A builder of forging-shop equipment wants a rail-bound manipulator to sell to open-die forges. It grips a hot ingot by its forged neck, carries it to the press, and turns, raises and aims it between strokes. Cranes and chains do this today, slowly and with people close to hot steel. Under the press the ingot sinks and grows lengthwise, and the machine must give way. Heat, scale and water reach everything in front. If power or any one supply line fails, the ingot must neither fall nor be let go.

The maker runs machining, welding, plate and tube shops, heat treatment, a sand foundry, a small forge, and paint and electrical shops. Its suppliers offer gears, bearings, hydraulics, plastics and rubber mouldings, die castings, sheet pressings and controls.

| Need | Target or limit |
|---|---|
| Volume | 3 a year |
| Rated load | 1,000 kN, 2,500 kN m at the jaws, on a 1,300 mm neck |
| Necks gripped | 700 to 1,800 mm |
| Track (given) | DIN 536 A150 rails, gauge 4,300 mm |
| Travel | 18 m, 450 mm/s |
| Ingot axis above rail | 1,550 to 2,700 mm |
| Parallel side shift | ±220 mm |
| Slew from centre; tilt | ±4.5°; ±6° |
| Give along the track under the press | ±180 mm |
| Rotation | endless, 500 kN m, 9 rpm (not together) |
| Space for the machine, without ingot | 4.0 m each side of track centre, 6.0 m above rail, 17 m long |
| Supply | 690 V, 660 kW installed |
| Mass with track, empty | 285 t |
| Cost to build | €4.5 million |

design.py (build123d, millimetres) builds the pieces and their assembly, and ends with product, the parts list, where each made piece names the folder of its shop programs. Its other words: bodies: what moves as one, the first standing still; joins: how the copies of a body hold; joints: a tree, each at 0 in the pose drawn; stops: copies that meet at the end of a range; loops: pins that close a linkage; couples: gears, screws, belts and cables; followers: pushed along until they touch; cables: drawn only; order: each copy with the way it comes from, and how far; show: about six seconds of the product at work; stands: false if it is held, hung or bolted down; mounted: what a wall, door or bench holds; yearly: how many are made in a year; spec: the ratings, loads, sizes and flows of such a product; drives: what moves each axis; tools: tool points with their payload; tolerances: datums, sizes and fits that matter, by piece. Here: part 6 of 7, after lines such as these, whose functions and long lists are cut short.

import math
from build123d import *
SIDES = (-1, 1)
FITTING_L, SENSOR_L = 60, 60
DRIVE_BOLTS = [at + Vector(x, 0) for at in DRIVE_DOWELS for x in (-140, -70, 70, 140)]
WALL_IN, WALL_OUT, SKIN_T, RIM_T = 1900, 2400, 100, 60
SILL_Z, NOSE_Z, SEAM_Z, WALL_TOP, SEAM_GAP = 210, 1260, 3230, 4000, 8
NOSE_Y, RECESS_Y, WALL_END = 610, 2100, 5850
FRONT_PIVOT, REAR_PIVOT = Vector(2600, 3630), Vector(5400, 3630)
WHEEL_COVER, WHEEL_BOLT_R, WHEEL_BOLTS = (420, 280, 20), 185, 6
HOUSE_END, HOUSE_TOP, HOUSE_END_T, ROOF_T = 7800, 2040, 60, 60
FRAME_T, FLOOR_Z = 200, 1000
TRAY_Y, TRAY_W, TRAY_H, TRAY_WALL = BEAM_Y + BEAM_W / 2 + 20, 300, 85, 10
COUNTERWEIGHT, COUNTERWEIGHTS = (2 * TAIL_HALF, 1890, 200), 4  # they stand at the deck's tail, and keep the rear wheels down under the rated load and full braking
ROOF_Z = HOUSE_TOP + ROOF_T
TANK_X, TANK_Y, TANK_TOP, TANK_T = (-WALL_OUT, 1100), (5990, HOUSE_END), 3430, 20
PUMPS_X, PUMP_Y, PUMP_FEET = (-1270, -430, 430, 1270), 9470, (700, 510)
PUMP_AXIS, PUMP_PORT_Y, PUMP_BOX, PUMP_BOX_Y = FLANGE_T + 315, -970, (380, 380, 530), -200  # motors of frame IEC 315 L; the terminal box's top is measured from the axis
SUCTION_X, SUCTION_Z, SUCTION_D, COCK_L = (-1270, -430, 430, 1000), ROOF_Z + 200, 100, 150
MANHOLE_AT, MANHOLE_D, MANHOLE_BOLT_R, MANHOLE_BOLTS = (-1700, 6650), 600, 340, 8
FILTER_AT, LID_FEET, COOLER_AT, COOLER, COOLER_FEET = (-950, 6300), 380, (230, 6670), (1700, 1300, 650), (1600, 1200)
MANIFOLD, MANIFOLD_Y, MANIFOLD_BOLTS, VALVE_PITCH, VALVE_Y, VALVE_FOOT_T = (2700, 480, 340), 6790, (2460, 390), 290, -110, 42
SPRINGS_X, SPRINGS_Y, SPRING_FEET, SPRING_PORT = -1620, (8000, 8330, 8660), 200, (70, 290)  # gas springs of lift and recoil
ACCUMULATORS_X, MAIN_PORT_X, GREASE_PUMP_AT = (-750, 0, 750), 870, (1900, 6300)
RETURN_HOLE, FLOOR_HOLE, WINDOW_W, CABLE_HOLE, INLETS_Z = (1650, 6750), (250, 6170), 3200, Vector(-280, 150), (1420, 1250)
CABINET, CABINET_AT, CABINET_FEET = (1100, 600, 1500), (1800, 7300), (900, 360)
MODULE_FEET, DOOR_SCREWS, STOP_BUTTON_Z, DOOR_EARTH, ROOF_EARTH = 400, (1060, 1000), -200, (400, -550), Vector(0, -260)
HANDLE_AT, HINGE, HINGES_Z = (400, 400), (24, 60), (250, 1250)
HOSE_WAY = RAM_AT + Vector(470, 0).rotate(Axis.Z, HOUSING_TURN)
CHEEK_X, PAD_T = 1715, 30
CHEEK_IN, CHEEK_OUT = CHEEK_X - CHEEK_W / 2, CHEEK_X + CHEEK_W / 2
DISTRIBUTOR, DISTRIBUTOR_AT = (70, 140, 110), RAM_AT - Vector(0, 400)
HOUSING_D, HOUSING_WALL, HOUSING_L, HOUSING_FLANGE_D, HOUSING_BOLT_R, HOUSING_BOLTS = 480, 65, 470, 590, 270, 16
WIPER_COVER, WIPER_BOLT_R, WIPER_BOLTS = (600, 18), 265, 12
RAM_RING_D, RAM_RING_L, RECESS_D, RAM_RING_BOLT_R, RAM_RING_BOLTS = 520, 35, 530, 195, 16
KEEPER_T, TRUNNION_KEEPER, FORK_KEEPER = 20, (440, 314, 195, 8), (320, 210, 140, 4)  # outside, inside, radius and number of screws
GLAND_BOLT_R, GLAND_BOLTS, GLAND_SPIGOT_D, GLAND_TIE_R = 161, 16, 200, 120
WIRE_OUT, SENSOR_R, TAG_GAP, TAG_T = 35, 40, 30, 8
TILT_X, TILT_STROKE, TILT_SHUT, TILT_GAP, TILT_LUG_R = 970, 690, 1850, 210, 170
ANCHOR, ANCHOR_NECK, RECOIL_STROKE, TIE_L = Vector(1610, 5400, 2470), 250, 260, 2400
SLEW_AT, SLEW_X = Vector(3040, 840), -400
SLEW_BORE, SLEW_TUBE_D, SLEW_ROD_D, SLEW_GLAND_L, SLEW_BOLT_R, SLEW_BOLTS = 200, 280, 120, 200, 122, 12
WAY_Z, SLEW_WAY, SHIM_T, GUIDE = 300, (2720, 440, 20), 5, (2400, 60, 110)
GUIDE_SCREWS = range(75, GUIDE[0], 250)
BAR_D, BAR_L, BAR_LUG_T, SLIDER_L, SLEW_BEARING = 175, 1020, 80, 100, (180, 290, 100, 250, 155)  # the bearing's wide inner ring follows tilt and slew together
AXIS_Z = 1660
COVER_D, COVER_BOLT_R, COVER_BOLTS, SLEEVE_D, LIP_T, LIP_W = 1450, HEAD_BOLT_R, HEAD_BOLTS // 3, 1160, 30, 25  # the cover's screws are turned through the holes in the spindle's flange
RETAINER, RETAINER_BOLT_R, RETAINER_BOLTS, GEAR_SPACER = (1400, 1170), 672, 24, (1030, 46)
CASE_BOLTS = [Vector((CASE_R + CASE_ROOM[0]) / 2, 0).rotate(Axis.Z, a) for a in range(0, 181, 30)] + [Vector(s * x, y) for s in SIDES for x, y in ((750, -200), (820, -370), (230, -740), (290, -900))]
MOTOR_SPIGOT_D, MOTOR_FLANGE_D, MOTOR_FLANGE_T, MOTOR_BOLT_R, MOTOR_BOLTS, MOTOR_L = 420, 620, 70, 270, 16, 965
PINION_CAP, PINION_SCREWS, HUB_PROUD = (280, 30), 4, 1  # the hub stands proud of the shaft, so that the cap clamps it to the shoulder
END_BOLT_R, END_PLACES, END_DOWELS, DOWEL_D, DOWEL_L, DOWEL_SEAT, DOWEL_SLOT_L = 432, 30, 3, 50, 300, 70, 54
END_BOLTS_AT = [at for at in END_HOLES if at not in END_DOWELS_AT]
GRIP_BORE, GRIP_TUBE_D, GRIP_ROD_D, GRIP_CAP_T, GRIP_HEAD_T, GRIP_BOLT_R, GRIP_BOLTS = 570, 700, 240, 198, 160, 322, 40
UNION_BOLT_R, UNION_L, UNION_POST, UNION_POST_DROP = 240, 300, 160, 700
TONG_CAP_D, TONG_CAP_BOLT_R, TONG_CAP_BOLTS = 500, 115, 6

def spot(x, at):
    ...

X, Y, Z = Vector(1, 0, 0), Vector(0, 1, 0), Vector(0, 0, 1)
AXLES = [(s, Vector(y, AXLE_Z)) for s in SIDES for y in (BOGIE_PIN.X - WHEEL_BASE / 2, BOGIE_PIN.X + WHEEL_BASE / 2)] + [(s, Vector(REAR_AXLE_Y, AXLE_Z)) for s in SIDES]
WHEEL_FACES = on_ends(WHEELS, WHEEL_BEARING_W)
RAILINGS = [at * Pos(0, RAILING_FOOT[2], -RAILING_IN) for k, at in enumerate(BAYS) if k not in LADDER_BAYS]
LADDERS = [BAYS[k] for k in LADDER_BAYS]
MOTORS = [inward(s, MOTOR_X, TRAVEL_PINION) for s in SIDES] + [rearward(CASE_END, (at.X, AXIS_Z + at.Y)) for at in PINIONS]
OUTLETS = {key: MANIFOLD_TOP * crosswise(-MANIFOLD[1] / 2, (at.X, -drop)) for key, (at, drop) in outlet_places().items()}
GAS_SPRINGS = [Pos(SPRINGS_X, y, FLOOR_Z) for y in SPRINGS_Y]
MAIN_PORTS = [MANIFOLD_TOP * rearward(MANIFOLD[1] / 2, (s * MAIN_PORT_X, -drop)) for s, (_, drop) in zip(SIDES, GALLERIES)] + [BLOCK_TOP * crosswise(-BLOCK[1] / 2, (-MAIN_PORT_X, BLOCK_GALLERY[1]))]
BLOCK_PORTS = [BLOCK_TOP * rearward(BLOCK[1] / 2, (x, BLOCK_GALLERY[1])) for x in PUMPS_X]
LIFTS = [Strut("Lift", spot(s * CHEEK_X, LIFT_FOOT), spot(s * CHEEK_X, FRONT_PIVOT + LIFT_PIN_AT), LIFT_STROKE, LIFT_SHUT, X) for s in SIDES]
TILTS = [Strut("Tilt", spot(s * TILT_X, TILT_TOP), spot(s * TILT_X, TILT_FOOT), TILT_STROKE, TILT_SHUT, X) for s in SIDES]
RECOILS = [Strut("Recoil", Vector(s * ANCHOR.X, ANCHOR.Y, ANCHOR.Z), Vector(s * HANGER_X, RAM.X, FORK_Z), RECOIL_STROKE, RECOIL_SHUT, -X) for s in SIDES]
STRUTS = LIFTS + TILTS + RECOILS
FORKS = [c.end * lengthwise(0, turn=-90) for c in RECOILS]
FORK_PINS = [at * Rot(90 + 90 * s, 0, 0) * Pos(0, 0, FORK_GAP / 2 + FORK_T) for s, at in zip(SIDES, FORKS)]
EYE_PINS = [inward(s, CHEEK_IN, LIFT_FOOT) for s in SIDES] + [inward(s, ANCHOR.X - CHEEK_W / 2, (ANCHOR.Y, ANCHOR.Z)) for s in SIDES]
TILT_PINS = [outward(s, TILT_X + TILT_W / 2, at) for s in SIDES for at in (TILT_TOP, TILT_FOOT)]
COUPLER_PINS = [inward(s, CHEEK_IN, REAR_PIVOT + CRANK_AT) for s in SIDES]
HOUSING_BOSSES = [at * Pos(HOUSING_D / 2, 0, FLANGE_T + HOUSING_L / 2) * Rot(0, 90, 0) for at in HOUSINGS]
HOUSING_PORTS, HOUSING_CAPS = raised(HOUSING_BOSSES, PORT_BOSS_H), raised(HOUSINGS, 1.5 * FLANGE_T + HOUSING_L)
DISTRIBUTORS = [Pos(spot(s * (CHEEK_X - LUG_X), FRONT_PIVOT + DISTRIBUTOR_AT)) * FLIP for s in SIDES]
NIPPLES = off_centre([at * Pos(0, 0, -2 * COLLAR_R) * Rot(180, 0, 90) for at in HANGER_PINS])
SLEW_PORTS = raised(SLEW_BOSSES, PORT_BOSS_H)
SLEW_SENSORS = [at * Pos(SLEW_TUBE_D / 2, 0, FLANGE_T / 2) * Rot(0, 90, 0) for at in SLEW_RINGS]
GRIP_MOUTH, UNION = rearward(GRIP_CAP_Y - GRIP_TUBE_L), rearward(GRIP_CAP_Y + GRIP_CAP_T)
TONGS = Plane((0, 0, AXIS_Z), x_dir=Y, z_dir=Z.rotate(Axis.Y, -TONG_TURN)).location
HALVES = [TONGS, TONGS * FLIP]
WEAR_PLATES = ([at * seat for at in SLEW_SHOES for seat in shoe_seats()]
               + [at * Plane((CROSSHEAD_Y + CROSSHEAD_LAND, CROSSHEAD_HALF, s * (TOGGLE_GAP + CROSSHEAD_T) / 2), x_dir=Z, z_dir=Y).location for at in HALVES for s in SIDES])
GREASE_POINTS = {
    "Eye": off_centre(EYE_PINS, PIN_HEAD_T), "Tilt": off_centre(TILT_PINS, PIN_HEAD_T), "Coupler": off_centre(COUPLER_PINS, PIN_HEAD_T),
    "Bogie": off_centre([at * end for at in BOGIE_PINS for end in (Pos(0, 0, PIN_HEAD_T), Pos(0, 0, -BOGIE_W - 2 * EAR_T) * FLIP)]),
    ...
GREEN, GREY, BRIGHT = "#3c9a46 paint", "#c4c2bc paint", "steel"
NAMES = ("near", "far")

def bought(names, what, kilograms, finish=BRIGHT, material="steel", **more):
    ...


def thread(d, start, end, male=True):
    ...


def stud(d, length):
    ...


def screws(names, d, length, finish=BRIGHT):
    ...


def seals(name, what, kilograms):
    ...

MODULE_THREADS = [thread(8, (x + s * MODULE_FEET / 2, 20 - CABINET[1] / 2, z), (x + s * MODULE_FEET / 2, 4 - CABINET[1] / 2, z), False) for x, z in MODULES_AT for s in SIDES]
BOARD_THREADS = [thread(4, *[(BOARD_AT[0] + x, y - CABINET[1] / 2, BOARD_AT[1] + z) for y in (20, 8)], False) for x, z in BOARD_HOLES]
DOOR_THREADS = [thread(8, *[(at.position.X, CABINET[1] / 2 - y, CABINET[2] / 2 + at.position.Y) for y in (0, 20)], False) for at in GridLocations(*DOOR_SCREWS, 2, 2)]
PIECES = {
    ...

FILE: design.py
    **bought("Feed box", "cable feed box 690 V 800 A with terminals", 110, GREEN),
    **bought("Cabinet", "control cabinet IP55 with mounting plate and filter fan", 380, GREEN, threads=MODULE_THREADS + BOARD_THREADS + DOOR_THREADS),
    **bought("Cabinet door", "cabinet door IP55, double-skinned", 45, GREEN, threads=[thread(8, (*DOOR_EARTH, 0), (*DOOR_EARTH, 16), False)]
             + [thread(22, (*at, 20), (*at, 0), False) for at in ((0, STOP_BUTTON_Z), (-HANDLE_AT[0], HANDLE_AT[1] - CABINET[2] / 2))]),
    **bought("Breaker handle", "door-coupled rotary handle, lockable, that holds the door shut when on", 0.5, "red plastic", "PA6", threads=stud(22, 30)),
    **bought("Stop station", "emergency stop button in a box IP66, two channels, with stud M20", 0.5, "yellow plastic", "PC", threads=stud(20, 24)),
    **bought("Stop button", "emergency stop button 22 mm, two channels", 0.15, "red plastic", "PA6", threads=stud(22, 30)),
    **bought("Main breaker", "circuit breaker 690 V 800 A with undervoltage and earth-fault release", 18, "dark grey plastic", "PA6"),
    **bought("Pump starters", "motor starter cabinet IP54 1800 x 500 x 2000, with four soft starters 690 V 200 A, contactors, fuses and overload relays", 620, GREEN),
    **bought("Fan starter", "motor starter 690 V 20 A with fuse switch, contactor and overload relay", 8, "dark grey plastic", "PA6"),
    **bought("Control supply", "power supply 690 V to 24 V 40 A with fuses", 5, "aluminium", "aluminium"),
    **bought("Safety controller", "safety PLC 24 V with eight axis cards", 3, "yellow plastic", "PC"),
    **bought("Valve amplifier rack", "valve amplifier rack 24 V, 8 x 3 A, with 4 brake outputs", 6, "aluminium", "aluminium"),
    **bought("Terminal strip", "terminal strip with earth bar", 3, "grey plastic", "PA6"),
    **bought("Floor grommet", "cable entry grommet 150", 0.3, "black rubber", "rubber NBR"),
    **bought("Inlet grommet", "cable entry grommet 100", 0.08, "black rubber", "rubber NBR"),
    **bought("Lamp grommet", "cable entry grommet 40", 0.08, "black rubber", "rubber NBR"),
    **seals("Ram packing", "chevron packing 340 x 380 x 100", 4.2),
    **seals("Piston seal", "piston seal 280 x 260 x 24", 0.35),
    **seals("Rod seal", "rod seal 160 x 180 x 24", 0.22),
    **seals("Gland O-ring", "O-ring 273 x 7, 90 Shore A", 0.06),
    **seals("Ram wiper", "wiper 340 x 380 x 18 in a steel case", 0.8),
    **seals("Rod wiper", "wiper 160 x 175 x 10", 0.07),
    **seals("Slew wiper", "wiper 120 x 135 x 10", 0.05),
    **seals("Grip wiper", "wiper 240 x 255 x 10", 0.1),
    **bought("Guide ring", "split guide ring 280 x 277 x 20", 0.06, "brown plastic", "PTFE", flexible=True),
    **bought("Slew guide ring", "split guide ring 200 x 197 x 20", 0.04, "brown plastic", "PTFE", flexible=True),
    **bought("Grip guide ring", "guide ring 570 x 540 x 30", 1.6, "brown plastic", "PTFE"),
    **bought("Back-up ring", "split back-up ring 284 x 272.8 x 2.5", 0.03, "white plastic", "PTFE", flexible=True),
    **bought("Slew back-up ring", "split back-up ring 204 x 192.8 x 2.5", 0.02, "white plastic", "PTFE", flexible=True),
    **seals("Slew piston seal", "piston seal 200 x 180 x 24", 0.25),
    **seals("Slew rod seal", "rod seal 120 x 140 x 24", 0.17),
    **seals("Slew O-ring", "O-ring 193 x 7, 90 Shore A", 0.04),
    **seals("Grip rod seal", "rod seal 240 x 260 x 24", 0.33),
    **seals("Grip piston seal", "piston seal 570 x 540 x 40", 1.9),
    **seals("Grip bolt seal", "chevron packing 64 x 84 x 100", 0.42),
    **seals("Grip gland seal", "square-section sealing ring 280 x 270 x 8", 0.07),
    **seals("Grip face seal", "square-section face seal 584 x 600", 0.15),
    **seals("Spigot seal", "square-section sealing ring 156.5 x 170 x 7", 0.04),
    **seals("Front lip seal", "radial lip seal 1160 x 1220 x 25", 4),
    **seals("Rear lip seal", "radial lip seal 950 x 1010 x 30", 3.8),
    **screws("Board screw", 4, 20),
    **screws("Module screw, Junction screw", 8, 20),
    **screws("Earth screw", 8, 12),
    **screws("Door screw", 8, 35),
    **screws("Wear plate screw", 12, 25),
    **screws("Valve screw, Gland tie screw", 12, 60),
    **screws("Keeper screw", 16, 45, GREEN),
    **screws("Slew tie screw", 12, 60, GREEN),
    **bought("Washer screw", "countersunk screw ISO 10642 M16 x 50, 10.9", 0.09, threads=[thread(16, (0, 0, -12), (0, 0, -50))]),
    **bought("Wiper screw", "countersunk screw ISO 10642 M16 x 50, 10.9", 0.09, GREEN, threads=[thread(16, (0, 0, -12), (0, 0, -50))]),
    **bought("Ram ring screw", "countersunk screw ISO 10642 M16 x 60, 10.9", 0.1, threads=[thread(16, (0, 0, -16), (0, 0, -60))]),
    **screws("Wheel screw", 20, 50, GREEN),
    **screws("Buffer screw", 20, 60, GREEN),
    **screws("Housing screw", 20, 65, GREEN),
    **screws("Boss screw, Pivot screw, Feed box screw, Axle screw, Bogie pin screw, Hanger screw, Fork screw, Trunnion screw, Bearing cover screw, Gland screw, Slew screw", 20, 70, GREEN),
    **screws("Pump screw, Starter screw, Accumulator screw, Ladder screw, Cabinet screw, Coupler screw, Eye screw, Tilt screw, Union screw, Tail screw, Tong cap screw, Jaw pin screw, Pinion screw", 20, 70),
    **screws("Lift screw, Crank screw", 20, 140),
    **screws("Guide screw", 20, 170),
    **screws("Retainer screw", 20, 260, GREEN),
    **screws("Lid screw, Manhole screw", 20, 60),
    **screws("Grip head screw", 24, GRIP_HEAD_T + 40),
    **screws("Motor bolt, Drive bolt", 36, 120),
    **screws("Case bolt", 24, 140),
    **screws("Block bolt", 36, 280),
    **screws("Manifold bolt", 48, 420),
    **screws("End bolt", 36, 440),
    **screws("Piston bolt", 64, 140),
    **screws("Shoe bolt", 64, 180),
    **screws("Grip piston bolt", 64, 420),
    **screws("Crosshead bolt", 64, 300),
    **screws("Head bolt", 64, 240, GREY),
}


# ---- The product: order of assembly; each step names the body that its pieces belong to, and how they are joined

BODIES, JOINS = {"track": []}, []


def copies(names, k=0):
    """The k-th set of each piece named: "Pin" is one copy, "4 Pin" are four."""
    found = []
    for name in names.split(", "):
        count, name = (int(name.split()[0]), name.split(" ", 1)[1]) if name[0].isdigit() else (1, name)
        found += [f"{name}-{k * count + i + 1}" for i in range(count)]
    return found


def put(body, what, way=Z, travel=0, **joins):
    """way may be a list of straight moves, or None for a seal that is stretched into its groove."""
    for copy, owner in zip(what, body if isinstance(body, tuple) else [body] * len(what)):
        BODIES.setdefault(owner, []).append(copy)
        JOINS.extend([copy, other, how] for how, others in joins.items() for other in others)
    return move(what, way, travel)


def move(what, way, travel=0):
    what = ["@" + what] if isinstance(what, str) else what
    if way is None:
        return {"put": what, "in_place": "opened"}
    if isinstance(way, list):
        return {"put": what, "path": [list(step) for step in way]}
    return {"put": what, "from": list(way), "travel": travel} if travel else {"put": what}


def unit(name, steps, way, travel=0):
    """What is built aside, and then goes in as one."""
    return [{"group": name, "steps": steps}, move(name, way, travel)]


def bearing(kind, k, outer, inner, seat, way, travel):
    step = put((outer, inner), copies(f"{kind} outer, {kind} inner", k), way, travel)
    JOINS.append([step["put"][0], seat[0], "press"])
    return step


def axis(at):
    return at.z_axis.direction


def grease_steps(body, name, k, count=1):
    """The k-th set of grease points of that name."""
    points = [(kind, at) for kind, places in GREASE_POINTS.items() for at in places]
    first = [kind for kind, _ in points].index(name) + k * count
    return [put(body, copies("Grease point", n), axis(points[n][1]), 30) for n in range(first, first + count)]


def pin_steps(name, places, k, body):
    """A headed pin, its two screws and its grease point."""
    way = axis(places[k])
    return [put(body, copies(name + " pin", k), way, 390), put(body, copies(f"2 {name} screw", k), way, 100), *grease_steps(body, name, k)]


def wall_steps(k, s):
    c, out, frame = lambda names: copies(names, k), X * s, "carriage"
    inner, lower, upper = c("Inner skin"), c("Lower skin"), c("Upper skin")
    ribs = c("Sill, Seam rib, Nose floor, Recess rib, 4 Wall post, 2 Door rib")
    rims = zip(c("Rear rim, Corner rim, Top rim, Sloping rim, Nose rim"), (lower + upper, upper, upper, lower + upper, lower))
    return [
        put(frame, inner), *[put(frame, [rib], out, 400, weld=inner + lower) for rib in ribs],
        put(frame, lower, out, 200), put(frame, upper, out, 200, weld=c("Seam rib")),
        *[put(frame, [rim], out, 600, weld=inner + skins) for rim, skins in rims],
        put(frame, c("Front boss, Rear boss"), out, 200, weld=upper),
        put(frame, c("Step, Door boss"), out, 400, weld=lower), put(frame, c("2 Step end"), out, 400, weld=c("Step")),
        put(frame, c("Hose tray, Anchor arm"), -out, 700, weld=inner), put(frame, c("2 Anchor lug"), -out, 700, weld=c("Anchor arm")),
        *[put(frame, c(piece), -out, 700) for piece in ("Slew shim", "Slew way", "2 Slew guide", f"{2 * len(GUIDE_SCREWS)} Guide screw")], put(frame, copies("Stop station", 2 * k), [-Y * 40, out * 400]),
        put(frame, copies("Bogie bush", 2 * k), -out, 800, press=inner), put(frame, copies("Bogie bush", 2 * k + 1), out, 500, press=lower),
        put(frame, c("Lamp"), -Y, 300), put(frame, c("Lamp grommet"), -out, 700, press=inner)]


def rear_frame_steps():
    c, frame = copies, "carriage"
    floor, ends, sides = c("Floor"), c("Bulkhead, Portal"), c("4 House side")
    return [
        put(frame, floor), put(frame, c("Bulkhead"), -Y, 400, weld=floor), put(frame, c("Portal"), Y, 400, weld=floor),
        put(frame, c("4 Drive dowel"), -Z, 1000, press=floor),
        put(frame, c("Deck"), Y, 400, weld=c("Portal")), put(frame, c("2 Girder"), -Z, 1000, weld=c("Deck, Portal")), put(frame, c("2 Deck rib"), -Z, 1000, weld=c("Deck, 2 Girder")),
        *[put(frame, c("Counterweight", k), Y, 400, weld=c("Counterweight", k - 1) if k else c("Deck, 2 Girder")) for k in range(COUNTERWEIGHTS)],
        *[step for k, s in enumerate(SIDES) for step in (
            put(frame, [sides[k]], X * s, 400, weld=floor + ends), put(frame, c("House end", k), Y, 2400, weld=[sides[k]] + c("Portal")), put(frame, [sides[k + 2]], X * s, 400, weld=c("House end", k)))],
        *unit("roof", [put(frame, c("Roof"), weld=ends + sides), put(frame, c("Earth screw"), -Z, 100)], Z, 200),
        put(frame, c("2 Tank side"), Z, 1500, weld=c("Roof")), put(frame, c("Tank front, Tank back"), Z, 1500, weld=c("Roof, 2 Tank side")),
        put(frame, c("4 Suction cock, Drain cock"), Y, 200, weld=c("Tank back")), put(frame, c("Tank baffle"), Z, 1500, weld=c("Roof") + c("Tank side", 1)),
        put(frame, c("Tank lid"), Z, 200, weld=c("2 Tank side, Tank front, Tank back")), put(frame, c("Manhole cover"), Z, 200), put(frame, c(f"{MANHOLE_BOLTS} Manhole screw"), Z, 200),
        *[put(frame, c("Stop station", k), Y, 2400) for k in (1, 3)],
        put(frame, c("2 Mast side"), Z, 200, weld=c("Tank lid")), put(frame, c("Mast cap"), Z, 200, weld=c("2 Mast side")),
        put(frame, c("2 Boom"), -X, 700, weld=c("Mast side")), put(frame, c("Boom stay"), -X, 500, weld=c("2 Boom")), put(frame, c("Boom plate"), -X, 200, weld=c("2 Boom"))]


def wheel_steps(k, frame):
    c, s, wheel = lambda names: copies(names, k), AXLES[k][0], f"wheel {k + 1}"
    spacers = c("2 Axle spacer")
    covers = [put(wheel, copies(piece, n), axis(WHEEL_FACES[n]), 200) for n in (2 * k, 2 * k + 1) for piece in ("Wheel cover", f"{WHEEL_BOLTS} Wheel screw")]
    return [
        *unit(wheel, [put(wheel, c("Wheel")), bearing("Wheel bearing", k, wheel, frame, c("Wheel"), X, 400), *covers, put(frame, spacers[:1], -X, 200), put(frame, spacers[1:], X, 200)], -Z, 1200),
        put(frame, c("Axle"), X * s, 1500), put(frame, c("2 Axle screw"), X * s, 900)]


def bogie_steps(k):
    c, bogie = lambda names: copies(names, k), NAMES[k] + " bogie"
    sides, ears = c("2 Bogie side"), c("2 Bogie ear")
    return [
        put(bogie, sides[:1]), put(bogie, c("Bogie tie"), X, 400, weld=sides), put(bogie, sides[1:], X, 200),
        put(bogie, c("Bogie top"), Z, 200, weld=sides), put(bogie, c("Bogie slope"), Z - Y, 700, weld=sides), put(bogie, c("Bogie front"), -Y, 200, weld=sides),
        *[put(bogie, [ear], X * t, 200, weld=[side]) for t, ear, side in zip(SIDES, ears, sides)],
        *wheel_steps(2 * k, bogie), *wheel_steps(2 * k + 1, bogie)]


def motor_steps(k, frame, rotor):
    c, way = lambda names: copies(names, k), axis(MOTORS[k])
    return [
        put((frame, rotor), c("Gear motor, Motor shaft"), way, 1400), put(frame, c(f"{MOTOR_BOLTS} Motor bolt"), way, 1300),
        put(rotor, c("Pinion") if frame == "carriage" else copies("Turning pinion", k - 2), -way, 400), put(rotor, c("Pinion cap"), -way, 200), put(rotor, c(f"{PINION_SCREWS} Pinion screw"), -way, 200)]


def drive_steps(k):
    c, frame = lambda names: copies(names, k), "carriage"
    bracket = [put(frame, c("Drive foot")), put(frame, c("Drive bracket"), -Z, 200, weld=c("Drive foot"))]
    return [
        put(frame, c("Drive shim"), -Z, 1000), *unit(NAMES[k] + " drive", bracket + motor_steps(k, frame, NAMES[k] + " travel pinion"), -Z, 1000),
        put(frame, c(f"{len(DRIVE_BOLTS)} Drive bolt"), -Z, 1000)]


def strut_name(k):
    return f"{NAMES[k % 2]} {STRUTS[k].kind.lower()}"


def strut_steps(k):
    strut, c, name = STRUTS[k], lambda names: copies(names, k), strut_name(k)
    way, pin, barrel, rod = strut.way, strut.frame.x_axis.direction, name + " barrel", name + " rod"
    tube, stem, screws = copies(strut.kind + " tube", k % 2), copies(strut.kind + " rod", k % 2), c(f"{GLAND_BOLTS} Gland screw")
    fittings = copies("2 Hose fitting", k % 2) if strut.kind == "Recoil" else c("2 Burst valve")
    eyes, first = "Tilt bearing" if strut.kind == "Tilt" else "Eye bearing", 2 * (k if strut.kind == "Lift" else k - 2)
    if strut.kind == "Recoil":
        tie, block = copies("Recoil tie", k % 2), copies("Fork block", k % 2)
        base, tip = "carriage", [put(rod, tie, way, 300, weld=stem), put(rod, block, way, 300, weld=tie), put(rod, copies("2 Fork plate", k % 2), way, 400, weld=block)]
    else:
        base, held = {"Lift": ("carriage", "front lever"), "Tilt": ("rear lever", "peel")}[strut.kind]
        tip = [put(rod, c("Rod eye"), way, 200, weld=stem), bearing(eyes, first + 1, rod, held, c("Rod eye"), pin, 300)]
    return [
        put(barrel, tube), put(barrel, c("Cylinder base"), -way, 400, weld=tube), put(barrel, c("Base eye"), -way, 300, weld=c("Cylinder base")),
        *[put(barrel, [boss], axis(strut.ports[0]), 200, weld=wall) for boss, wall in zip(c("2 Port boss"), (c("Cylinder base"), tube))],
        bearing(eyes, first, barrel, base, c("Base eye"), pin, 400),
        *unit(rod, [
            put(rod, stem), *tip, put(rod, c("Wire tag"), axis(strut.sensor), 100, weld=stem),
            *unit(name + " gland", [put(barrel, c("Gland")), put(barrel, c("Back-up ring"), None), put(barrel, c("Rod seal, Rod wiper, Gland O-ring"), None, press=c("Gland")),
                                    put(barrel, c("Gland ring"), way, 100), put(barrel, c("4 Gland tie screw"), way, 100)], -way, 1600),
            *unit(name + " piston", [put(rod, c("Piston")), put(rod, c("Spigot seal"), None, press=c("Piston"))], -way, 300),
            put(rod, c("Piston bolt"), -way, 500), put(rod, c("Piston seal, 2 Guide ring"), None)], way, 1600),
        put(barrel, screws[4:12], [way * 75, -pin * 500]), put(barrel, screws[:4] + screws[12:], [way * 75, pin * 500]),
        put(barrel, fittings, axis(strut.ports[0]), 200), put(barrel, c("Stroke sensor"), axis(strut.sensor), 200)]


def wear_plate_steps(numbers, body):
    return [put(body, copies(piece, k), axis(WEAR_PLATES[k]), 100) for k in numbers for piece in ("Wear plate", "2 Wear plate screw")]


def slew_steps():
    c, barrel, slide, tube = copies, "slew barrel", "cross slide", copies("Slew tube")
    return [
        put(slide, c("Slew rod")), put(slide, c("Slew piston"), -X, 1900, press=c("Slew rod")), put(slide, c("Piston pin"), Y, 300, press=c("Slew rod")), put(slide, c("Slew piston seal, 2 Slew guide ring"), None),
        *unit(barrel, [put(barrel, tube), put(barrel, c("Slew collar"), -X, 700, weld=tube), *[put(barrel, c("Slew band", k), -X, 500, weld=tube) for k in (1, 0)],
                       *[step for k, s in enumerate(SIDES) for step in (put(barrel, c("Stay lug", k), X * s, 200, weld=tube), put(barrel, c("Stay bush", k), X * s, 200, press=c("Stay lug", k)))],
                       put(barrel, c("Slew eye"), Z, 200, weld=tube + c("2 Slew band")), put(barrel, c("2 Port boss", 7), Y, 200, weld=tube), bearing("Slew bearing", 0, barrel, "slider", c("Slew eye"), Y, 400),
                       put("slider", c("Slider bush"), Y, 400, press=c("Slew bearing inner")), put(barrel, c("2 Hose fitting", 3), Y, 200)], -X, 2400),
        put(slide, c("Stay bar"), X, 3400),
        *[step for k, s in enumerate(SIDES) for step in (
            *unit(f"slew gland {k + 1}", [put(barrel, c("Slew gland", k)), put(barrel, c("Slew back-up ring", k), None), put(barrel, c("Slew rod seal, Slew wiper, Slew O-ring", k), None, press=c("Slew gland", k)),
                                          put(barrel, c("Slew gland ring", k), X * s, 100), put(barrel, c("4 Slew tie screw", k), X * s, 100), put(barrel, c("Stroke sensor", len(STRUTS) + k), Y * s, 200)], X * s, 2200),
            put(barrel, c(f"{SLEW_BOLTS} Slew screw", k), X * s, 2000),
            *unit(f"slew shoe {k + 1}", [put(slide, c("Slew shoe", k)), put(slide, c("Shoe back", k), -X * s, 100, weld=c("Slew shoe", k)), put(slide, c("Slew socket", k), -X * s, 100, weld=c("Shoe back", k)),
                                         put(slide, c("Stay arm", k), -X * s, 100, weld=c("Slew socket", k), press=c("Stay bar")), *wear_plate_steps(range(6 * k, 6 * k + 6), slide)], X * s, 600),
            put(slide, c("Shoe bolt", k), X * s, 300), put(slide, c("Stay dowel", k), Y, 500, press=c("Stay bar")))]]


def grip_cylinder_steps():
    c, spindle, rod = copies, "spindle", "grip rod"
    return [
        put(spindle, c("Grip cap")), put(spindle, c("Grip tube"), -Y, 200, weld=c("Grip cap")),
        put(spindle, c("Port block"), X, 200, weld=c("Grip tube")), put(spindle, c("Transfer pipe"), X, 200, weld=c("Grip cap, Port block")),
        *unit(rod, [put(rod, c("Grip rod")), *[put(rod, c(piece), Y, 200) for piece in ("Grip piston plate", "Grip piston core", "Grip guide ring", "Grip piston seal", "Grip bolt seal")],
                    put(rod, c("Grip guide ring", 1), Y, 200), put(rod, c("Grip piston back"), Y, 200), put(rod, c("Grip piston bolt"), Y, 500)], -Y, 1400),
        put(spindle, c("Grip shim"), -Y, 3300), put(spindle, c("Grip face seal"), -Y, 3300),
        *unit("grip head", [put(spindle, c("Grip head")), put(spindle, c("Grip stop"), Y, 200, weld=c("Grip head")),
                            *unit("grip gland", [put(spindle, c("Grip gland"), press=c("Grip head")), put(spindle, c("Grip rod seal, Grip wiper, Grip gland seal"), None, press=c("Grip gland"))], Y, 300)], -Y, 3300),
        put(spindle, c(f"{GRIP_BOLTS} Grip head screw"), -Y, 3300)]


def peel_steps():
    c, peel, spindle = copies, "peel", "spindle"
    tube, yokes, wall = c("Peel tube"), c("Yoke, Yoke back"), c("Case wall")
    steps = [
        put(peel, tube), put(peel, c("Yoke back"), -Y, 600, weld=tube), put(peel, c("Yoke"), -Y, 200, weld=tube), put(peel, c("2 Buffer lug"), Z, 400, weld=yokes),
        put(peel, c("2 Bar lug"), -X - Z, 900, weld=tube), put(peel, c("Grease baffle"), Y, 200, weld=tube), put(peel, wall, Y, 200, weld=tube),
        put(peel, c("Case liner"), Y, 200, weld=wall), put(peel, c("Case rim"), Y, 200, weld=c("Case liner")),
        put(peel, c("4 Tilt lug"), -Z, 700, weld=wall), *[put(peel, c("Tilt web", k), -Z, 700, weld=wall + c("2 Tilt lug", k)) for k in (0, 1)],
        *[step for k, s in enumerate(SIDES) for step in (put(peel, c("Trunnion block", k), X * s, 1200, weld=yokes), put(peel, c("Trunnion", k), X * s, 1400, press=c("Trunnion block", k), weld=yokes))],
        *unit(spindle, [put(spindle, c("Spindle"), press=c("Front bearing inner, Rear bearing inner")), put(spindle, c("Seal sleeve"), Y, 4000, glue=c("Spindle")),
                        put(spindle, c("Guide bush"), -Y, 1100, press=c("Spindle")), put(peel, c("Bearing cover"), Y, 4000), put(peel, c("Front lip seal"), Y, 4000),
                        bearing("Front bearing", 0, peel, spindle, c("Yoke"), Y, 4000), put(spindle, c("Bearing spacer"), Y, 4000)], -Y, 4100),
        put(peel, c(f"{COVER_BOLTS} Bearing cover screw"), -Y, 400),
        bearing("Rear bearing", 0, peel, spindle, wall, Y, 600), put(peel, c("Bearing shim"), Y, 400), put(peel, c("Bearing retainer"), Y, 400), *[put(peel, c(f"{RETAINER_BOLTS // 2} Retainer screw", k), [-Y * 290, Z * s * -1500]) for k, s in enumerate(SIDES)],
        put(spindle, c("Gear spacer"), Y, 300), put(spindle, c(f"{END_DOWELS} Rim dowel"), Y, 400, press=c("Spindle")), put(spindle, c("Gear rim"), Y, 400),
        *unit("grip cylinder", grip_cylinder_steps(), Y, 4400), put(spindle, c(f"{len(END_BOLTS_AT)} End bolt"), Y, 600), put(peel, c("2 Case dowel"), Y, 500, press=c("Case rim")),
        *unit("case cover", [put(peel, c("Case cover")), put(peel, c("Union post"), Y, 200, weld=c("Case cover")), put(peel, c("Rear lip seal"), Y, 300, press=c("Case cover")),
                             *motor_steps(2, peel, "near turning pinion"), *motor_steps(3, peel, "far turning pinion")], Y, 600),
        put(peel, c(f"{len(CASE_BOLTS)} Case bolt"), Y, 1300), *grease_steps(peel, "Peel", 0, 3), put(peel, c("2 Drain plug"), -Z, 100),
        put((spindle, peel), c("Union rotor, Union stator"), Y, 1100), put(spindle, c("4 Union screw"), Y, 1100), put(peel, c("Union screw", 4), Y, 1100),
        *unit("crosshead", [put("grip rod", c("Crosshead disc")), put("grip rod", c("2 Crosshead cheek"), -Y, 200, weld=c("Crosshead disc")), *wear_plate_steps(range(12, 16), "grip rod")], -Y, 400),
        put("grip rod", c("Crosshead bolt"), -Y, 800),
        put((peel, "buffer rod", "buffer pad"), c("Buffer case, Buffer rod, Buffer pad"), -X, 1900), put(peel, c("Buffer nut"), X, 1000), put(peel, c("2 Buffer screw"), Z, 200),
        *unit("slew cylinder", slew_steps(), -Z, 1200), put(peel, c("Slider bar"), [-Y * (BAR_L + 30), -Z * 1000], press=c("2 Bar lug"))]
    JOINS.extend([["Front lip seal-1", "Yoke-1", "press"], *[[lug, "Buffer case-1", "press"] for lug in c("2 Buffer lug")]])
    for k, s in enumerate(SIDES):
        c, hanger, out = lambda names, k=k: copies(names, k), NAMES[k] + " hanger", X * s
        block, link, bushes = c("Hanger block"), c("Hanger link"), c("2 Small bush")
        inner_rings, outer_rings = (copies("Trunnion ring, Fork ring", 2 * k + i) for i in (0, 1))
        steps += [
            *unit(hanger, [put(hanger, link), put(hanger, block, Z, 200, weld=link), put(hanger, inner_rings, -out, 200, weld=link),
                           put(hanger, bushes[:1], -Y, 300, press=block), put(hanger, bushes[1:], Y, 300, press=block),
                           bearing("Trunnion bearing", k, hanger, peel, link, out, 400), bearing("Eye bearing", 5 + 2 * k, hanger, NAMES[k] + " recoil rod", link, out, 400),
                           put(hanger, outer_rings, out, 200), put(hanger, c("Trunnion keeper, Fork keeper"), out, 200), put(hanger, c(f"{TRUNNION_KEEPER[3] + FORK_KEEPER[3]} Keeper screw"), out, 200),
                           put(hanger, c("Grease plug"), -Y, 200)], out, 1100),
            put(peel, c("Trunnion cap"), out, 800), put(peel, c("2 Trunnion screw"), out, 800)]
    bolts = copies("30 Head bolt")
    steps += [
        put("near hanger", copies("Junction box"), -Y, 1000), put("near hanger", copies("2 Junction screw"), -Y, 1000), put(spindle, copies("Tong head"), -Y, 1000),
        put(spindle, bolts[8:23], [-Y * 260, -X * 2200]), put(spindle, bolts[:8] + bolts[23:], [-Y * 260, X * 2200]), *tong_steps(0), *tong_steps(1)]
    for k, s in enumerate(SIDES):
        rod, spacers, pin = NAMES[k] + " recoil rod", copies("2 Fork spacer", k), axis(FORKS[k])
        steps += [*unit(strut_name(2 + k), strut_steps(2 + k), Z, 4200), *pin_steps("Tilt", TILT_PINS, 2 * k + 1, peel),
                  *[put(rod, [spacer], [pin * t * 90, Z * 3000]) for t, spacer in zip(SIDES, spacers)], *unit(strut_name(4 + k), strut_steps(4 + k), [RECOILS[k].way * -500, Z * 3000]),
                  put(rod, copies("Fork pin", k), [axis(FORK_PINS[k]) * 478, Z * 3000]), put(rod, copies("2 Fork screw", k), axis(FORK_PINS[k]), 100)]
    return steps


def rear_lever_steps():
    lever, tube = "rear lever", copies("Rocker tube")
    steps = [put(lever, tube)]
    for k, s in enumerate(SIDES):
        c, coupler = lambda names, k=k: copies(names, k), NAMES[k] + " coupler"
        steps += [
            put(lever, c("2 Rocker arm"), X * s, 1300, weld=tube), put(lever, c("Rocker web"), -Y, 1700, weld=tube + c("2 Rocker arm")),
            put(lever, c("2 Rocker crank"), X * s, 500, weld=tube), put(lever, c("Main bush"), X * s, 300, press=tube),
            put(lever, c("Rear washer"), X * s, 100), put(lever, copies("2 Washer screw", 2 + k), X * s, 100), *grease_steps(lever, "Rear pivot", k),
            *unit(coupler, [put(coupler, c("Coupler")), put(coupler, c("2 Coupler bush"), X, 300, press=c("Coupler"))], -Z, 600), *pin_steps("Coupler", COUPLER_PINS, k, lever)]
    return steps


def barrel_steps():
    """The barrel and the collars on the ram's sleeve."""
    c, barrel = copies, copies("Barrel")
    steps = [
        put("barrel", barrel), put("barrel", c("2 Barrel bracket"), -Z, 600, weld=barrel), put("barrel", c("2 Pad guide"), -Z, 700, weld=c("Barrel bracket")),
        *[step for k, s in enumerate(SIDES) for step in (
            put("barrel", c("Pad keeper", k), -Z, 700, weld=c("Pad guide", k)), put("barrel", c("Barrel ring", k), X * s, 100, weld=barrel), put("barrel", c("Sleeve bush", k), X * s, 300, press=barrel))],
        *grease_steps("barrel", "Barrel", 0, 2), put("ram", c("Ram sleeve"), X, 2600)]
    for k, s in enumerate(SIDES):
        collar = NAMES[k] + " collar"
        steps += [*unit(collar, [put(collar, c("Collar", k)), put(collar, c("Sleeve bush", 2 + k), X * s, 400, press=c("Collar", k)), *grease_steps(collar, "Collar", k)], X * s, 400),
                  put("ram", c("Ram ring", k), X * s, 100), put("ram", c(f"{RAM_RING_BOLTS} Ram ring screw", k), X * s, 100)]
    return steps


def front_lever_steps():
    lever, tube = "front lever", copies("Cross tube")
    sides = [(k, s, lambda names, k=k: copies(names, k)) for k, s in enumerate(SIDES)]
    steps = [put(lever, tube)]
    for k, s, c in sides:
        plates = [tube, c("Inner cheek"), c("Cheek core"), c("Outer cheek"), c("Cheek pad")]
        steps += [put(lever, c("Tube ring"), X * s, 100, weld=tube), *[put(lever, plate, X * s, 200, weld=under) for under, plate in zip(plates, plates[1:])],
                  put(lever, c("Front bush"), X * s, 500, press=c("Inner cheek, Cheek core, Outer cheek")), put(lever, c("Front washer"), X * s, 100), put(lever, c("2 Washer screw"), X * s, 100),
                  bearing("Ram bearing", k, lever, lever, c("Cheek core"), X * s, 400), put(lever, c("Grease distributor"), -Z, 100),
                  *unit(NAMES[k] + " wiper", [put(lever, c("Wiper cover")), put(lever, c("Ram wiper"), X * s, 100, press=c("Wiper cover"))], -X * s, 100), put(lever, c(f"{WIPER_BOLTS} Wiper screw"), -X * s, 100)]
    steps += [*unit("barrel", barrel_steps(), -Z, 1400), *unit("ram", [put("ram", copies("Ram")), put("ram", copies("Ram magnet"), X, 100, press=copies("Ram"))], -X, 4400),
              put("ram", copies("Ram dowel"), -Y, 700, press=copies("Ram")), put("barrel", copies("Barrel boss"), -Y, 200, press=copies("Barrel"))]
    for k, s, c in sides:
        flange, cap, port = c("Housing flange"), copies(("Housing cap", "Sensor cap")[k]), axis(HOUSING_BOSSES[k])
        housing = [put(lever, flange), put(lever, c("Stuffing box"), -X * s, 200, weld=flange), put(lever, c("Housing tube"), X * s, 200, weld=flange), put(lever, cap, X * s, 200, weld=c("Housing tube")),
                   put(lever, copies("Port boss", 12 + k), port, 200, weld=c("Housing tube")), put(lever, copies("Hose fitting", 4 + k), port, 200), put(lever, c("Ram packing"), -X * s, 200)]
        steps += [put(lever, c("Neck ring"), X * s, 500), *unit(NAMES[k] + " housing", housing, X * s, 500), put(lever, c(f"{HOUSING_BOLTS} Housing screw"), X * s, 700)]
    return steps + [put(lever, copies("Ram sensor"), X, 700)]


def tong_steps(k):
    c, lever, toggle, jaw = lambda names: copies(names, k), f"tong lever {k + 1}", f"toggle {k + 1}", f"jaw {k + 1}"
    out, up, head, links = HALVES[k].y_axis.direction, axis(HALVES[k]), copies("Tong head"), c("2 Toggle link")
    return [
        *[put("spindle", copies("Tong bush", 2 * k + i), up * s, 2500, press=head) for i, s in enumerate(SIDES)],
        *unit(toggle, [put(toggle, links[:1]), put(toggle, c("2 Toggle bush"), up, 300, press=links), put(toggle, links[1:], up, 300)], out, 3000),
        put("grip rod", c("Plain pin"), -axis(TONGS), 3500, press=copies("2 Crosshead cheek")), *grease_steps("grip rod", "Plain", k),
        *unit(lever, [put(lever, c("Tong lever")), put(jaw, c("Jaw"), -out, 1000), put(lever, c("Jaw pin"), up, 1400), *grease_steps(lever, "Jaw", k, 2),
                      *[put(lever, copies(pieces, 2 * k + i), up * s, 200) for i, s in enumerate((1, -1)) for pieces in ("Jaw cap", "2 Jaw pin screw")]], out, 3000),
        put(lever, c("Tong pin"), up, 3000), put(lever, c("Tail pin"), up, 3000), *grease_steps(lever, "Tong", k, 2), *grease_steps(lever, "Tail", k),
        *[put(lever, copies(pieces, 2 * k + i), up * s, 3000) for i, s in enumerate((1, -1)) for pieces in ("Tong cap, Tail cap", f"{TONG_CAP_BOLTS} Tong cap screw, 2 Tail screw")]]


def power_unit_steps():
    c, frame, fittings, plugs = copies, "carriage", copies(f"{12 + len(OUTLETS)} Hose fitting"), copies("6 Gallery plug")
    return [
        *unit("manifold", [put(frame, c("Manifold")), put(frame, c("8 Servo valve"), Z, 200), put(frame, c("48 Valve screw"), Z, 400), put(frame, fittings[12:] + c("2 Pressure transducer"), -Y, 200),
                           put(frame, c("2 Main fitting, 8 Port plug"), Y, 200), put(frame, plugs[:2], -X, 200), put(frame, plugs[3:5], X, 200)], Y, 3500),
        put(frame, c("4 Manifold bolt"), [Z * 425, Y * 480, -Z * 250, Y * 3500]),
        *unit("accumulators", [put(frame, c("Accumulator block")), put(frame, c("3 Accumulator"), Z, 200), put(frame, fittings[8:12], Y, 200), put(frame, c("Main fitting", 2), -Y, 200),
                               put(frame, plugs[2:3], -X, 200), put(frame, plugs[5:], X, 200)], [Y * 170, Z * 4000]),
        put(frame, c("2 Block bolt, 4 Pump set, Pump starters, 3 Springing accumulator"), Z, 4000), put(frame, c("16 Pump screw, 4 Starter screw, 12 Accumulator screw"), Z, 4000),
        put(frame, c("Return filter, Oil cooler, Grease pump"), Z, 3000), put(frame, c("12 Lid screw"), Z, 3000),
        put(frame, c("Cabinet"), Z, 3000), put(frame, c("4 Cabinet screw"), [Z * 100, Y * 3000]),
        put(frame, c("Floor grommet"), [Z * 120, Y * 3000], press=c("Cabinet")), put(frame, c("2 Inlet grommet"), [-X * 40, Z * 3000], press=c("Cabinet")),
        put(frame, c("Main breaker, Fan starter, Control supply, Safety controller, Valve amplifier rack, Terminal strip"), Y, 3000), put(frame, c("12 Module screw"), Y, 3000),
        put(frame, c("6 Board spacer"), Y, 3000), put(frame, c("Sensor board"), Y, 3000), put(frame, c("6 Board screw"), Y, 3000),
        *unit("door", [put(frame, c("Cabinet door")), put(frame, c("Earth screw", 1), -Y, 100)], Y, 2400), put(frame, c("Stop button, Breaker handle, 4 Door screw"), Y, 2400),
        put(frame, c("Feed box"), -X, 200), put(frame, c("4 Feed box screw"), -X, 800),
        *[put(frame, c(pieces, k), axis(at), 1000) for k, at in enumerate(LADDERS) for pieces in ("Ladder", "2 Ladder screw")], put(frame, c(f"{2 * len(RAILINGS)} Railing foot"), Z, 4000, weld=c("Deck")),
        *[step for k in range(len(RAILINGS)) for step in (put(frame, c("Railing", k), Z, 4000, weld=c("2 Railing foot", k)), put(frame, c("Knee rail", k), Z, 3500, weld=c("Railing", k)))]]

def assembly_steps():
    frame = "carriage"
    sides = [(k, s, lambda names, k=k: copies(names, k)) for k, s in enumerate(SIDES)]
    carriage = [put(frame, copies("Cross beam")), put(frame, copies("4 Lift lug"), Z, 200, weld=copies("Cross beam"))]
    for k, s, c in sides:
        carriage += unit(NAMES[k] + " wall", wall_steps(k, s), X * s, 800)
        JOINS.extend([["Cross beam-1", *c("Inner skin"), "weld"], *[[f"House side-{k + n}", *c("Rear rim"), "weld"] for n in (1, 3)], ["Roof-1", *c("Rear rim"), "weld"], ["Bulkhead-1", *c("Hose tray"), "weld"]])
    carriage += unit("rear frame", rear_frame_steps(), Y, 400)
    for k, s, c in sides:
        bogie = NAMES[k] + " bogie"
        carriage += [*unit(bogie, bogie_steps(k), -Z, 1800), put(bogie, c("Bogie pin"), X * s, 1900), put(bogie, c("2 Bogie pin screw"), X * s, 600), *grease_steps(bogie, "Bogie", k, 2),
                     *wheel_steps(4 + k, frame), *drive_steps(k)]
    steps = [put("track", copies("2 Rail, 2 Rack")), *[put("track", c("2 Buffer stop"), Z, 200, weld=c("Rail")) for _, _, c in sides],
             *[put("track", copies("Track buffer", k), Y * s, 100) for k, s in enumerate((1, -1, 1, -1))], *unit(frame, carriage, Z, 1000)]
    for k in (0, 1):
        steps += [*unit(strut_name(k), strut_steps(k), Z, 4500), *pin_steps("Eye", EYE_PINS, k, frame)]
    steps += unit("peel", peel_steps(), Z, 4500)
    steps += [*pin_steps("Eye", EYE_PINS, 2, frame), *pin_steps("Eye", EYE_PINS, 3, frame)]
    steps += [*unit("rear lever", rear_lever_steps(), Z, 2400), *unit("front lever", front_lever_steps(), Z, 2600)]
    for k, s, c in sides:
        collar = NAMES[k] + " collar"
        steps += [put(frame, c("Front pivot pin, Rear pivot pin"), X * s, 2100), put(frame, c("Front cover, Rear cover"), X * s, 1200),
                  put(frame, [*copies("4 Boss screw", k), *copies("4 Boss screw", 2 + k), *copies("2 Pivot screw", k), *copies("2 Pivot screw", 2 + k)], X * s, 1200),
                  *unit(NAMES[k] + " lift pin", [put("front lever", c("Lift pin")), *grease_steps("front lever", "Lift", k)], -X * s, 390), put("front lever", c("Lift screw"), [-Z * 400, -Y * 3000]),
                  *grease_steps(frame, "Front pivot", k), *pin_steps("Tilt", TILT_PINS, 2 * k, "rear lever"),
                  *unit(NAMES[k] + " crank pin", [put("front lever", c("Crank pin")), *grease_steps("front lever", "Crank", k)], -X * s, 390), put("front lever", c("Crank screw"), Y, 200),
                  put(collar, c("Hanger pin"), Y, 720), put(collar, c("2 Hanger screw"), Y, 100), put(collar, c("Grease nipple"), -Y, 100)]
    return steps + [
        *power_unit_steps(),
        put(frame, copies("Large sign, Narrow sign, Small sign"), -X, 1200, glue=copies("Lower skin")),
        put(frame, copies("Small sign", 1), -X, 1200, glue=copies("Tank side")), put(frame, copies("Upright sign"), -X, 1200, glue=copies("House side", 2)), put("ingot", copies("Ingot"), -Y, 1200)]


ORDER = assembly_steps()


# ---- The product: hoses and cables

HOSE_D, MAIN_HOSE_D, WIRE_D, BOARD_WIRE_D, MOTOR_CABLE_D, GREASE_LINE_D, DRAW_WIRE_D = 36, 64, 12, 6, 32, 14, 2
LANE, EARTH = HOSE_D + 6, "#a9c23f plastic"
TRAY_Z, WINDOW_Z, CEILING_Z = SILL_Z + 35, FLOOR_Z + 360, HOUSE_TOP - 200
BULKHEAD_Y, RISER_Y, LEVER_RISER_Y = WALL_END - 110, TRAY_Y + 50, SLEW_AT.X + SLEW_WAY[1] / 2 + 140


def line(d, *route, finish="black rubber"):
    """A hose or cable through corners that are rounded off. A body's name holds for the points after it; the corner where it changes is a free loop."""
    bodies, points, body = [], [], "carriage"
    for item in route:
        if isinstance(item, str):
            body = item
        else:
            bodies.append(body), points.append(Vector(item))
    legs = [b - a for a, b in zip(points, points[1:])]
    room = [leg.length * (0.95 if k in (0, len(legs) - 1) else 0.49) for k, leg in enumerate(legs)]
    through = [(bodies[0], points[0], legs[0])]
    for k in range(1, len(legs)):
        back = min(room[k - 1], room[k], math.inf if bodies[k] != bodies[k - 1] else 4.5 * d * max(1, math.tan(math.radians(legs[k - 1].get_angle(legs[k]) / 2))))
        through += [(bodies[k - 1], points[k] - legs[k - 1].normalized() * back, legs[k - 1]), (bodies[k], points[k] + legs[k].normalized() * back, legs[k])]
    through.append((bodies[-1], points[-1], legs[-1]))
    return {"d": d, "finish": finish, "through": [[b, [round(v, 1) for v in p], [round(v, 3) for v in way.normalized()]] for b, p, way in through]}


def tip(at, out=FITTING_L):
    return at.position + axis(at) * out


def into(at, lead=300, out=FITTING_L):
    return tip(at, out + lead), tip(at, out)


def by_tray(s, lane):
    """From the bulkhead's window along the foot of a wall, under the slew cylinder."""
    x = s * (WALL_IN - TRAY_W + 40 + lane * LANE)
    return (x - s * 330, BULKHEAD_Y - 150, WINDOW_Z - 130), (x, BULKHEAD_Y - 400, 750), (x, BULKHEAD_Y - 700, TRAY_Z), (x, RISER_Y, TRAY_Z)


def to_lift(k, lane, end, out):
    *way, foot = by_tray(SIDES[k], lane)
    return *way, foot, (*foot[:2], end.position.Z - 500), strut_name(k) + " barrel", *into(end, 260, out)


def to_lever(k, lane, shift):
    """Up the wall outside the coupler, over the recoil tie to the front pivot, and along the cheek."""
    s = SIDES[k]
    *way, foot = by_tray(s, lane)
    x, y, z = s * (CHEEK_IN - 130 + shift), LEVER_RISER_Y - shift, FRONT_PIVOT.Y
    return *way, (foot[0], y, TRAY_Z), (foot[0], y, z), (x, y, z), (x, y - 400, z), "front lever", (x, 2500, 3450), (x, 1750, 3250)


def to_ram(k, lane, shift, *last):
    hole, way = FRONT_PIVOT + HOSE_WAY + Vector(0, shift / 1.6), to_lever(k, lane, shift)
    return *way, spot(way[-1][0], hole), spot(last[0].X, hole), *last


def to_hanger(k, lane, shift):
    """Into the cheek, and down between its plates, out of the hanger's way."""
    x = SIDES[k] * (CHEEK_X + shift)
    return to_ram(k, lane, shift, Vector(x, 1230, 3100), Vector(x, 1230, tip(DISTRIBUTORS[k], DISTRIBUTOR[2] / 2).Z))


def to_tilt(k, lane, end, out):
    x = SIDES[k] * (TILT_X + 250 + lane * LANE)
    return (x, BULKHEAD_Y, WINDOW_Z - 130), (x, BULKHEAD_Y, 2700), "rear lever", (x, BULKHEAD_Y - 100, 3300), (x, 4600, 3200), strut_name(2 + k) + " barrel", (x, 3200 - lane * 100, 3000), *into(end, 250 + lane * 100, out)


def to_recoil(k, lane, *last):
    x = SIDES[k] * (ANCHOR.X - 170 + lane * LANE)
    return (x, BULKHEAD_Y - 300, WINDOW_Z - 130), (x + SIDES[k] * 150, 5250, 1300), strut_name(4 + k) + " barrel", *last


def to_peel(x, end):
    """Up the bulkhead, and over in a loop that follows the peel."""
    return (x, BULKHEAD_Y + 40, WINDOW_Z - 130), (x, BULKHEAD_Y + 40, 2300), "peel", (end[0], end[1] + 100, 3200), (end[0], end[1], 2200), end


def to_slew(x, end, lead, out):
    return (x, BULKHEAD_Y, WINDOW_Z - 130), (x, BULKHEAD_Y, 700), "slew barrel", (end.position.X, 5200, 200), (end.position.X, tip(end, out + lead).Y, 400), *into(end, lead, out)


def to_slew_sensor(k):
    """The near encoder's cable crosses the barrel, and runs along its front."""
    end = SLEW_SENSORS[k]
    way = to_slew(SIDES[k] * 360, end, 80, SENSOR_L)
    if k:
        return way
    x, behind, top, side = SLEW_X - 80, SLEW_AT.X + 250, SLEW_AT.Y + 175, tip(end, SENSOR_L - 8) + X * SENSOR_R
    return *way[:4], (x, behind, 400), (x, behind, top), (x, side.Y, top), (x, side.Y, side.Z), side


def to_travel(k, lane, end):
    x, y = SIDES[k] * (FLOOR_HOLE[0] - LANE + lane * LANE), FLOOR_HOLE[1]
    return (x, y, FLOOR_Z + 200), (x, y, end.Z), (x, end.Y, end.Z), end


def motor_port(k, across):
    """On a gear motor's rear block, which is 260 by 300."""
    return (MOTORS[k] * (Pos(across, 0, 900) if k < 2 else Pos(across, -150, 850))).position


def hoses():
    def feed(key, *route):
        start, first = tip(OUTLETS[key]), Vector(route[0])
        y = FLOOR_HOLE[1] if key[0] == "travel" else start.Y - 170 - abs(start.X) / 5
        return line(HOSE_D, start, (start.X, y, start.Z), (first.X, y, start.Z), *route[key[0] == "travel":]) if abs(first.X - start.X) > 8 * HOSE_D else line(HOSE_D, start, (start.X, y, start.Z), *route)

    runs = []
    for k, s in enumerate(SIDES):
        middle = tip(DISTRIBUTORS[k], DISTRIBUTOR[2] / 2)
        for i, t in enumerate(SIDES):
            port, crossed = motor_port(2 + k, 70 * t), (i + k) % 2  # the travel motors face opposite ways, so the far one's lines are crossed
            runs += [feed(("lift", k, i), *to_lift(k, i, LIFTS[k].ports[i], FITTING_L)), feed(("tilt", k, i), *to_tilt(k, i, TILTS[k].ports[i], FITTING_L)),
                     feed(("recoil", k, i), *to_recoil(k, i, *into(RECOILS[k].ports[i], 600))), feed(("travel", k, i), *to_travel(k, 2 - 2 * crossed, motor_port(k, 90 * SIDES[crossed]))),
                     feed(("rotation", k, i), *to_peel(port.X, tuple(port)))]
        runs += [feed(("side shift", 0, k), *to_ram(k, 4.5, 0, tip(HOUSING_PORTS[k]))), feed(("slew", 0, k), *to_slew(s * 300, SLEW_PORTS[k], 170, FITTING_L)),
                 feed(("grip", 0, k), *to_peel(s * 50, (s * 50, UNION.position.Y + UNION_L - 120, AXIS_Z + 141))),
                 line(GREASE_LINE_D, *[(x, y, ROOF_Z + 120) for x, y in ((GREASE_PUMP_AT[0] + s * 40, GREASE_PUMP_AT[1] - 130), (GREASE_PUMP_AT[0] + s * 40, WALL_END + 80 - s * 10), (s * 1400, WALL_END + 80 - s * 10))],
                      (s * 1400, BULKHEAD_Y, ROOF_Z + 120), (s * 1400, BULKHEAD_Y, HOUSE_TOP - 300), *to_hanger(k, 5.6, -45), middle + Y * 170, middle + Y * DISTRIBUTOR[1] / 2),
                 line(GREASE_LINE_D, "front lever", tip(DISTRIBUTORS[k], DISTRIBUTOR[2]), NAMES[k] + " collar", (s * 1520, 800, 2200), (s * 1380, 520, 2560), (s * 1280, 450, 2690),
                      tip(NIPPLES[k], 140) + Z * 120, *into(NIPPLES[k], 70, 36))]
    for n, (key, at) in enumerate(zip((("lift", 2, 0), ("recoil", 2, 0), ("recoil", 2, 1)), GAS_SPRINGS)):
        x, end = -MANIFOLD[0] / 2 - 85, (at * Pos(SPRING_PORT[0], 0, SPRING_PORT[1])).position
        runs.append(feed(key, (x, MANIFOLD_Y, end.Z + n * LANE), (x, end.Y - 300, end.Z + n * LANE), end))
    for x, suction, port in zip(PUMPS_X, SUCTION_X, BLOCK_PORTS):
        y, z, t = PUMP_Y + PUMP_PORT_Y, FLOOR_Z + PUMP_AXIS, -math.copysign(1, x)
        runs += [line(SUCTION_D, (suction, TANK_Y[1] + COCK_L, SUCTION_Z), (suction, y, SUCTION_Z), (x, y, z + 130)),
                 line(HOSE_D, (x + t * 130, y, z), (x + t * 330, y, z), (x + t * 330, y, port.position.Z), *into(port, y - tip(port).Y))]
    lid, core, (cx, cy), (fx, fy), half = TANK_TOP + 180, TANK_TOP + 350, COOLER_AT, FILTER_AT, COOLER_FEET[0] / 2 - 30
    return runs + [
        line(MAIN_HOSE_D, *reversed(into(MAIN_PORTS[2], 170)), *into(MAIN_PORTS[0], 170)),
        line(MAIN_HOSE_D, tip(MAIN_PORTS[1]), tip(MAIN_PORTS[1], 330), (RETURN_HOLE[0], *tuple(tip(MAIN_PORTS[1], 330))[1:]), (*RETURN_HOLE, MAIN_PORTS[1].position.Z), (*RETURN_HOLE, core), (cx + half, RETURN_HOLE[1], core)),
        line(MAIN_HOSE_D, (cx - half, cy + 450, core), (fx, cy + 450, core), (fx, fy + 400, lid), (fx, fy + 160, lid))]
